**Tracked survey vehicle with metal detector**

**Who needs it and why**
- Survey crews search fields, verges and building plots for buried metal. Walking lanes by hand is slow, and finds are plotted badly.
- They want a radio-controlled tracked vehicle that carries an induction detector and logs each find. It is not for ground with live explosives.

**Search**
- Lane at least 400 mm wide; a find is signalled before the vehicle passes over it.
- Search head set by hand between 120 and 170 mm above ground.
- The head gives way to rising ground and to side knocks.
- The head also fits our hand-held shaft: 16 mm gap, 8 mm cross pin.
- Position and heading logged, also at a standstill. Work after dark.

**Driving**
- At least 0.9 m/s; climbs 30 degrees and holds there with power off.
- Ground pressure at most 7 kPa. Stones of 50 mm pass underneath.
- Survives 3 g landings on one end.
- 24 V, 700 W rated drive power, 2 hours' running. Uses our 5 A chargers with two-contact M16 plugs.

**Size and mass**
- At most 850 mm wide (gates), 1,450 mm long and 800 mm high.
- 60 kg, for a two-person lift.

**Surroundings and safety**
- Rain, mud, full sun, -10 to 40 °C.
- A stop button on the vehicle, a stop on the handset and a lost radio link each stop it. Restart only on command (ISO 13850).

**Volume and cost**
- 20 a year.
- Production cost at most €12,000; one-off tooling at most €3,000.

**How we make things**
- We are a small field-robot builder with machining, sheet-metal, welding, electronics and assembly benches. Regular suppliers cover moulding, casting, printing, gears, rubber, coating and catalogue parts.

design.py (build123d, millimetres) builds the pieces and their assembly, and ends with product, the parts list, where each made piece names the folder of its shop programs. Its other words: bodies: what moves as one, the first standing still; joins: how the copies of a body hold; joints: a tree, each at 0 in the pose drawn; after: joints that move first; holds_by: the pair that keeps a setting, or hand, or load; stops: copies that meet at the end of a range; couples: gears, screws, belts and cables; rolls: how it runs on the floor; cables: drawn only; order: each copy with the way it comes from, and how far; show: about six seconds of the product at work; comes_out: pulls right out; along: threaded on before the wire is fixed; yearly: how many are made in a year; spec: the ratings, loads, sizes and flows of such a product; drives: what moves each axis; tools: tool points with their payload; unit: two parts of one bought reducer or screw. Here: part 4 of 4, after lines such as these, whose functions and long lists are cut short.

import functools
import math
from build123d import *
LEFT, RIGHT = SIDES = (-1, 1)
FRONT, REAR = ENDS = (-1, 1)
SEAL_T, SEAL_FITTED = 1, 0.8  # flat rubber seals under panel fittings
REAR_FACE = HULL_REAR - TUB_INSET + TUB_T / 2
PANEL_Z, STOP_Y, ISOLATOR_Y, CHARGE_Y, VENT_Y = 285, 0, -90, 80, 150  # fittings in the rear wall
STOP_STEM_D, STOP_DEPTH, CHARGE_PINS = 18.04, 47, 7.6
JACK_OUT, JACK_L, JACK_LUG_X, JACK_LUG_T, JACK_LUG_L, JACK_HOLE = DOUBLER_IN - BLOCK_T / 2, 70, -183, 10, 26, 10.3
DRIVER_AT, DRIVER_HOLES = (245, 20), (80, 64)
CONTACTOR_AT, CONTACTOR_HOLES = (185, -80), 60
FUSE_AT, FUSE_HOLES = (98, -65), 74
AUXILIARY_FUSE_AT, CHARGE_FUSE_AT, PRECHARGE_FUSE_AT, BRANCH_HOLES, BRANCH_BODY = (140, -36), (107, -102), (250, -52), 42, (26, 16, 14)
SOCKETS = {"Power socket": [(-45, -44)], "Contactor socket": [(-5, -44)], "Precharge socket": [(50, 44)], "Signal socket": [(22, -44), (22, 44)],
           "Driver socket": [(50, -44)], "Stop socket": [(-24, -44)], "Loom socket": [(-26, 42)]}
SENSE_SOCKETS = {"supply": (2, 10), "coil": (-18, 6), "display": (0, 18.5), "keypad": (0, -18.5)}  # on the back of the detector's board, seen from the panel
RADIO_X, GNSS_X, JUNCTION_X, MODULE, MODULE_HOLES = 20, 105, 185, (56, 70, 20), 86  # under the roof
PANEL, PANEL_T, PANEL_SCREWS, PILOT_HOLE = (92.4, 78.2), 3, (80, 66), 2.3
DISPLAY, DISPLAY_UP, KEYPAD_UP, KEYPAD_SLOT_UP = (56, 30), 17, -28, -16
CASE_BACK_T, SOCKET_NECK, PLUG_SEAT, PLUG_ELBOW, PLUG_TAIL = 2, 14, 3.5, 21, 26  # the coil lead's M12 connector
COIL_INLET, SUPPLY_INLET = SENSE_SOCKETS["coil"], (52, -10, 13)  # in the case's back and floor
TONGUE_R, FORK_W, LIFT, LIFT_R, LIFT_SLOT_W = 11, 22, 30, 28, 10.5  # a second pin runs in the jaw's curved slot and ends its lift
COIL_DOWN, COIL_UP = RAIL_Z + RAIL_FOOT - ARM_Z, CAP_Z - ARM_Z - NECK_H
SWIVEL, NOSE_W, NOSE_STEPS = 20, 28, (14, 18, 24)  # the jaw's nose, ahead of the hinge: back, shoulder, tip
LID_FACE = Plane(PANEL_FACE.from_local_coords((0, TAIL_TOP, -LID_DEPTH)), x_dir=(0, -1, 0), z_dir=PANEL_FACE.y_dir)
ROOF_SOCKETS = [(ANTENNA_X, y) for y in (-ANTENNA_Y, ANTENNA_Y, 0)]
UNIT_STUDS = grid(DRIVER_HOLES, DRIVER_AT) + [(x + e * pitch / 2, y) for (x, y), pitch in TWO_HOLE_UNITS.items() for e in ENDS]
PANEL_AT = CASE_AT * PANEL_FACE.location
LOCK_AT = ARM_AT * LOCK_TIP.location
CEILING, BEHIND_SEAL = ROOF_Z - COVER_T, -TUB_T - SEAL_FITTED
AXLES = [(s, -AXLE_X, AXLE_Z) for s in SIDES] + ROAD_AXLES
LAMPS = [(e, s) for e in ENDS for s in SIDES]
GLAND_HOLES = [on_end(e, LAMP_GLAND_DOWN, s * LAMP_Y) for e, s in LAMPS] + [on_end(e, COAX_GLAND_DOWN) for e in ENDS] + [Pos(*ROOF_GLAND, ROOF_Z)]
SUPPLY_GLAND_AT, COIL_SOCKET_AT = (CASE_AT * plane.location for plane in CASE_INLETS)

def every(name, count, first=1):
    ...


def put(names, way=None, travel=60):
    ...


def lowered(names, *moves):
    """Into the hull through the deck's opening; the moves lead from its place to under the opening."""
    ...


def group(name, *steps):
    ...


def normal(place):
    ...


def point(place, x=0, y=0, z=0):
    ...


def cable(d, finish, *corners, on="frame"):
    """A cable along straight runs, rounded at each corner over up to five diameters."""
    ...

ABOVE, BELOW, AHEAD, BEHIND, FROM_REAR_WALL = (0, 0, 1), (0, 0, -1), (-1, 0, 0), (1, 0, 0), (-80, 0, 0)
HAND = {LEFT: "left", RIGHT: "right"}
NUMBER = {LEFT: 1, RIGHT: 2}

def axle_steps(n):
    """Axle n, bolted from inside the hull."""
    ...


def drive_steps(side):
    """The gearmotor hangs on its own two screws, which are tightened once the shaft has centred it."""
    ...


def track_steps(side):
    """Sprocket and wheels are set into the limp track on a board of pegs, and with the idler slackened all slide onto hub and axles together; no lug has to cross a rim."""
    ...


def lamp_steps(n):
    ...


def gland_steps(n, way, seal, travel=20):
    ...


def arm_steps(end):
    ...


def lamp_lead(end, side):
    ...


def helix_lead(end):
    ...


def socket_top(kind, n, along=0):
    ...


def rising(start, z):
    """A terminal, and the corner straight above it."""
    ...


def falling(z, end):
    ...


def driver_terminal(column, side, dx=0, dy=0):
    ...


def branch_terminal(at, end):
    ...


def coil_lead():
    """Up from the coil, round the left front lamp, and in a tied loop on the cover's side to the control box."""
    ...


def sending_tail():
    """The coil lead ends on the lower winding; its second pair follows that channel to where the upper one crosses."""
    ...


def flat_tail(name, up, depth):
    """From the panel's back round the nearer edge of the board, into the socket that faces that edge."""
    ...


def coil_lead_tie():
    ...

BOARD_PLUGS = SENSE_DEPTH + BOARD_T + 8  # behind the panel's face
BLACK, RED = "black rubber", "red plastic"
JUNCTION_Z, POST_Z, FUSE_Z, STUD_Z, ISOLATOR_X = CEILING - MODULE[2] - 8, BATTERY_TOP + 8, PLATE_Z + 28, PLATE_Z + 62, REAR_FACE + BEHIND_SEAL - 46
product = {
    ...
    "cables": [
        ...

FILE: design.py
        cable(3, BLACK, *rising(socket_top("Power socket", 1, 2), 148), (65, 28, 148), (251, 20, 148), *falling(148, driver_terminal(0, RIGHT, 5, -4))),
        cable(5, "yellow plastic", *rising(socket_top("Stop socket", 1), PANEL_Z), (REAR_FACE + SEAL_FITTED - STOP_DEPTH, STOP_Y, PANEL_Z)),
        cable(4, "blue plastic", *rising(socket_top("Contactor socket", 1), 136), (103, -24, 136), (CONTACTOR_AT[0], -24, 136), (CONTACTOR_AT[0], CONTACTOR_AT[1] + 22, 136)),
        cable(4, "grey plastic", *rising(socket_top("Driver socket", 1), 138), (194, 12, 138), (194, 12, 108), (DRIVER_AT[0] - 32, 12, 108)),
        cable(3, RED, (CONTACTOR_AT[0] + 17, CONTACTOR_AT[1], STUD_Z - 4), (PRECHARGE_FUSE_AT[0] - 9, CONTACTOR_AT[1], STUD_Z - 4), *falling(STUD_Z - 4, branch_terminal(PRECHARGE_FUSE_AT, -1))),
        cable(3, "orange plastic", *rising(branch_terminal(PRECHARGE_FUSE_AT, 1), 170), (270, 92, 170), *falling(170, socket_top("Precharge socket", 1))),
        cable(3, RED, (FUSE_AT[0] + 18, FUSE_AT[1] - 5, FUSE_Z - 4), *falling(FUSE_Z - 4, branch_terminal(CHARGE_FUSE_AT, 1))),
        cable(3, RED, *rising(branch_terminal(CHARGE_FUSE_AT, -1), 225), (280, -98, 225), *[(x, CHARGE_Y - CHARGE_PINS / 2, PANEL_Z) for x in (280, REAR_FACE + BEHIND_SEAL - 12)]),
        cable(3, BLACK, (REAR_FACE + BEHIND_SEAL - 12, CHARGE_Y + CHARGE_PINS / 2, PANEL_Z), (295, CHARGE_Y + CHARGE_PINS / 2, PANEL_Z), (295, CHARGE_Y + CHARGE_PINS / 2, 160), *falling(160, driver_terminal(0, RIGHT, 5, 4))),
        # the cover loom lies in a loop, so that the cover can be lifted and unplugged
        cable(10, BLACK, *rising(socket_top("Loom socket", 1), 325), (82, -100, 325), (-40, -100, 340), (-40, 40, 365), (JUNCTION_X - 60, 40, 385), *falling(385, (JUNCTION_X, 0, JUNCTION_Z))),
        *[lamp_lead(e, s) for e, s in LAMPS], *[helix_lead(e) for e in ENDS],
        cable(4, "grey plastic", (JUNCTION_X - MODULE[0] / 2, 0, CEILING - 12), (GNSS_X + MODULE[0] / 2, 0, CEILING - 12)),
        cable(4, "grey plastic", *rising((JUNCTION_X - 20, 5, JUNCTION_Z), 458), *falling(458, (RADIO_X + 15, 5, CEILING - MODULE[2]))),
        *[cable(3, BLACK, (RADIO_X - MODULE[0] / 2, y / 4, CEILING - 12), (-45, y / 4, CEILING - 12), (-80, y / 2, 468), *falling(468, (x, y, CEILING - 12))) for x, y in ROOF_SOCKETS],
        cable(6.5, BLACK, *rising((JUNCTION_X - 18, -10, JUNCTION_Z), 420), *falling(420, point(SUPPLY_GLAND_AT, z=-26))),
        cable(3, "grey plastic", point(SUPPLY_GLAND_AT, z=-26), point(SUPPLY_GLAND_AT, z=-46), point(PANEL_AT, *SENSE_SOCKETS["supply"], -BOARD_PLUGS)),
        flat_tail("display", DISPLAY_UP, PANEL_T + 3), flat_tail("keypad", KEYPAD_SLOT_UP, 0),
        cable(4, "grey plastic", point(COIL_SOCKET_AT, z=-CASE_BACK_T - SEAL_FITTED - 8), point(PANEL_AT, *COIL_INLET, -BOARD_PLUGS)),
        coil_lead(), sending_tail(), coil_lead_tie(),
    ],
    "order": [
        put("Tub-1"), *[step for n in range(1, 5) for step in (group(f"member {n}", put(f"Cross member-{n}"), put(every("Shelf nut", 2, 2 * n - 1), BELOW, 30)), put(f"@member {n}", ABOVE, 300))],
        *[step for s, n in NUMBER.items() for step in (group(f"{HAND[s]} wall", put(f"Side wall-{n}"), put(f"Doubler-{n}", (0, -s, 0), 20), put(f"Jack lug-{n}", (0, -s, 0), 20)), put(f"@{HAND[s]} wall", (0, s, 0)))],
        put("Deck-1", ABOVE, 260), put(every("Rivet nut", 4), ABOVE, 30), put(every("Rail nut", 3), AHEAD, 20), *[put(f"Blanking plug-{n}", (0, s, 0), 15) for s, n in NUMBER.items()],
        *[step for n in range(1, len(AXLES) + 1) for step in axle_steps(n)],

        *[step for s, n in NUMBER.items() for step in (*[lowered(copy, (0, -s * 60, 0)) for copy in every("Jack nut", 2, 2 * n - 1)], lowered(f"Jack screw-{n}", (JACK_L + 5, 0, 0), (0, -s * 60, 0)))],
        *drive_steps(LEFT), *drive_steps(RIGHT), *track_steps(LEFT), *track_steps(RIGHT),
        group("equipment", put("Equipment plate-1"), put(every("Standoff", 4) + every("Unit stud", len(UNIT_STUDS)), BELOW, 20),
              put(["Motor driver-1", "Contactor-1", "Main fuse-1", "Auxiliary fuse-1", "Charge fuse-1", "Precharge fuse-1"], ABOVE, 20), put(every("Unit nut", len(UNIT_STUDS)), ABOVE, 20),
              group("board", put("Control board-1"), put([copy for name, places in SOCKETS.items() for copy in every(name, len(places))], ABOVE, 20)), put("@board", ABOVE, 20), put(every("Board screw", 4), ABOVE, 20)),
        lowered("@equipment", (0, 0, 10), (-40, 0, 0)), put(every("Shelf screw", 4, 5), ABOVE, 20),
        put(["Switch seal-1", "Gland seal-8"], BEHIND, 10), lowered(["Switch seal-2", "Charge seal-1"], FROM_REAR_WALL),
        put(["Stop body-1", "Stop head-1"], BEHIND), lowered("Stop nut-1", FROM_REAR_WALL), lowered("Stop contacts-1", FROM_REAR_WALL),
        lowered("Isolator-1", FROM_REAR_WALL), put("Isolator nut-1", BEHIND, 25), put("Isolator knob-1", BEHIND, 20),
        lowered("Charge socket-1", FROM_REAR_WALL), put("Charge nut-1", BEHIND, 20), put("Charge cap-1", BEHIND, 20), put("Vent-1", BEHIND, 20), lowered("Vent nut-1", FROM_REAR_WALL),
        put("Battery tray-1", ABOVE, 300), put("Battery-1", ABOVE, 300),
        *[step for n in (1, 2) for step in (group(f"strap {n}", put(f"Battery strap-{n}"), put(f"Battery pad-{n}", BELOW, 200)), put(f"@strap {n}", ABOVE, 300))], put(every("Shelf screw", 4), ABOVE, 20),
        group("control box",
              put("Detector case-1"), put(every("Foot insert", 4), BELOW, 15), *gland_steps(8, normal(SUPPLY_GLAND_AT), 10, 80),
              put("Gland seal-9", normal(PANEL_AT), 140), put("Coil socket-1", normal(PANEL_AT), 150), put("Coil socket nut-1", -normal(PANEL_AT), 20),
              group("panel", put("Detector panel-1"), put("Display-1", -normal(PANEL_AT), 20), put("Keypad-1", normal(PANEL_AT), 10), put("Detector board-1", -normal(PANEL_AT), 20), put(every("Case screw", 4, 7), -normal(PANEL_AT), 15)),
              put("Panel gasket-1", normal(PANEL_AT), 40), put("@panel", normal(PANEL_AT)), put(every("Case screw", 4), normal(PANEL_AT), 40), put("Hatch gasket-1", LID_FACE.z_dir, 20), put("Detector lid-1", LID_FACE.z_dir, 20), put(every("Case screw", 2, 5), LID_FACE.z_dir, 20)),
        group("cover",
              put("Cover frame-1"), put("Cover-1", ABOVE, 30), put(every("Lamp stud", 4), BELOW, 25), put(every("Roof stud", 6), ABOVE, 20), *arm_steps(FRONT), *arm_steps(REAR),
              *[step for k, place in enumerate(GLAND_HOLES) for step in gland_steps(k + 1, normal(place), k + 1)],
              put(["Radio-1", "Satellite receiver-1", "Junction box-1"], BELOW, 200), put(every("Module nut", 6), BELOW, 20),
              put("Detector riser-1", ABOVE, 20), put("@control box", ABOVE, 30), put(every("Cover screw seal", 4, 5), BELOW, 15), put(every("Detector screw", 4), BELOW, 30),
              put(every("Antenna socket", 5), BELOW, 15), put(every("Antenna nut", 5), ABOVE, 15), put([*every("Rod antenna", 2), "Stub antenna-1", *every("Helix antenna", 2)], ABOVE, 15),
              put(every("Lamp stirrup", 4), ABOVE, 30), put(every("Stirrup washer", 4), ABOVE, 40), put(every("Stirrup nut", 4), ABOVE, 40), *[step for n in range(1, len(LAMPS) + 1) for step in lamp_steps(n)]),
        put("Cover gasket-1", ABOVE, 20), put(every("Cover stop", 4), ABOVE, 20), put("@cover", ABOVE), put(every("Cover washer", 4), ABOVE, 15), put(every("Cover screw", 4), ABOVE, 35),
        put("Rail-1", AHEAD, 30), put(every("Rail screw", 2), AHEAD, 40),
        group("carriage", put("Coil arm-1"), put("Lock nut-1", ABOVE, 45), put("Coil jaw-1", AHEAD, 50), put(every("Hinge pin", 2), (0, LEFT, 0), 50)), put("@carriage", ABOVE, 160), put("Rail cap-1", ABOVE, 15), put("Rail screw-3", AHEAD, 50),
        group("search coil", put("Coil shell-1"), put("Sending winding-1", BELOW, 20), put("Receiving winding-1", BELOW, 20), put("Coil lid-1", BELOW, 20), put("Coil ears-1", ABOVE, 20), put("Coil gland-1", ABOVE, 20)),
        put("Friction washer-1", ABOVE, 20), put("@search coil", ABOVE), put("Friction washer-2", ABOVE, 20), put("Clamp puck-1", ABOVE, 40), put("Clamp washer-1", ABOVE, 15),
        put("Clamp bolt-1", ABOVE, 90), put("Clamp nut-1", BELOW, 25), put("Coil plug-1", -normal(PANEL_AT), 15),
        group("lock", put("Height knob-1"), put("Lock screw-1", normal(LOCK_AT), 95), put("Knob nut-1", -normal(LOCK_AT), 80)), put("@lock", normal(LOCK_AT), 60),
    ],
    "show": [
        {"move": {"height knob": 360}, "seconds": 0.4},
        {"move": {"coil height": COIL_UP, "coil swivel": SWIVEL}, "seconds": 0.7},
        {"move": {"coil swivel": 0, "coil lift": LIFT}, "seconds": 0.5},
        {"move": {"coil height": COIL_DOWN, "coil lift": 0}, "seconds": 0.7},
        {"move": {"height knob": 0}, "seconds": 0.4},
        {"light": True, "move": {"roll": 1400}, "seconds": 2},
        {"move": {"roll": 900}, "seconds": 0.8},
        {"move": {"roll": 1200}, "seconds": 0.6},
    ],
    "spec": {"grams": 60000, "size": [1274, 760, 715], "volts": 24, "watts": 700, "run_hours": 2,
             "loads": [{"joint": f"{HAND[s]} drive", "newton_metres": 68} for s in SIDES]},
}
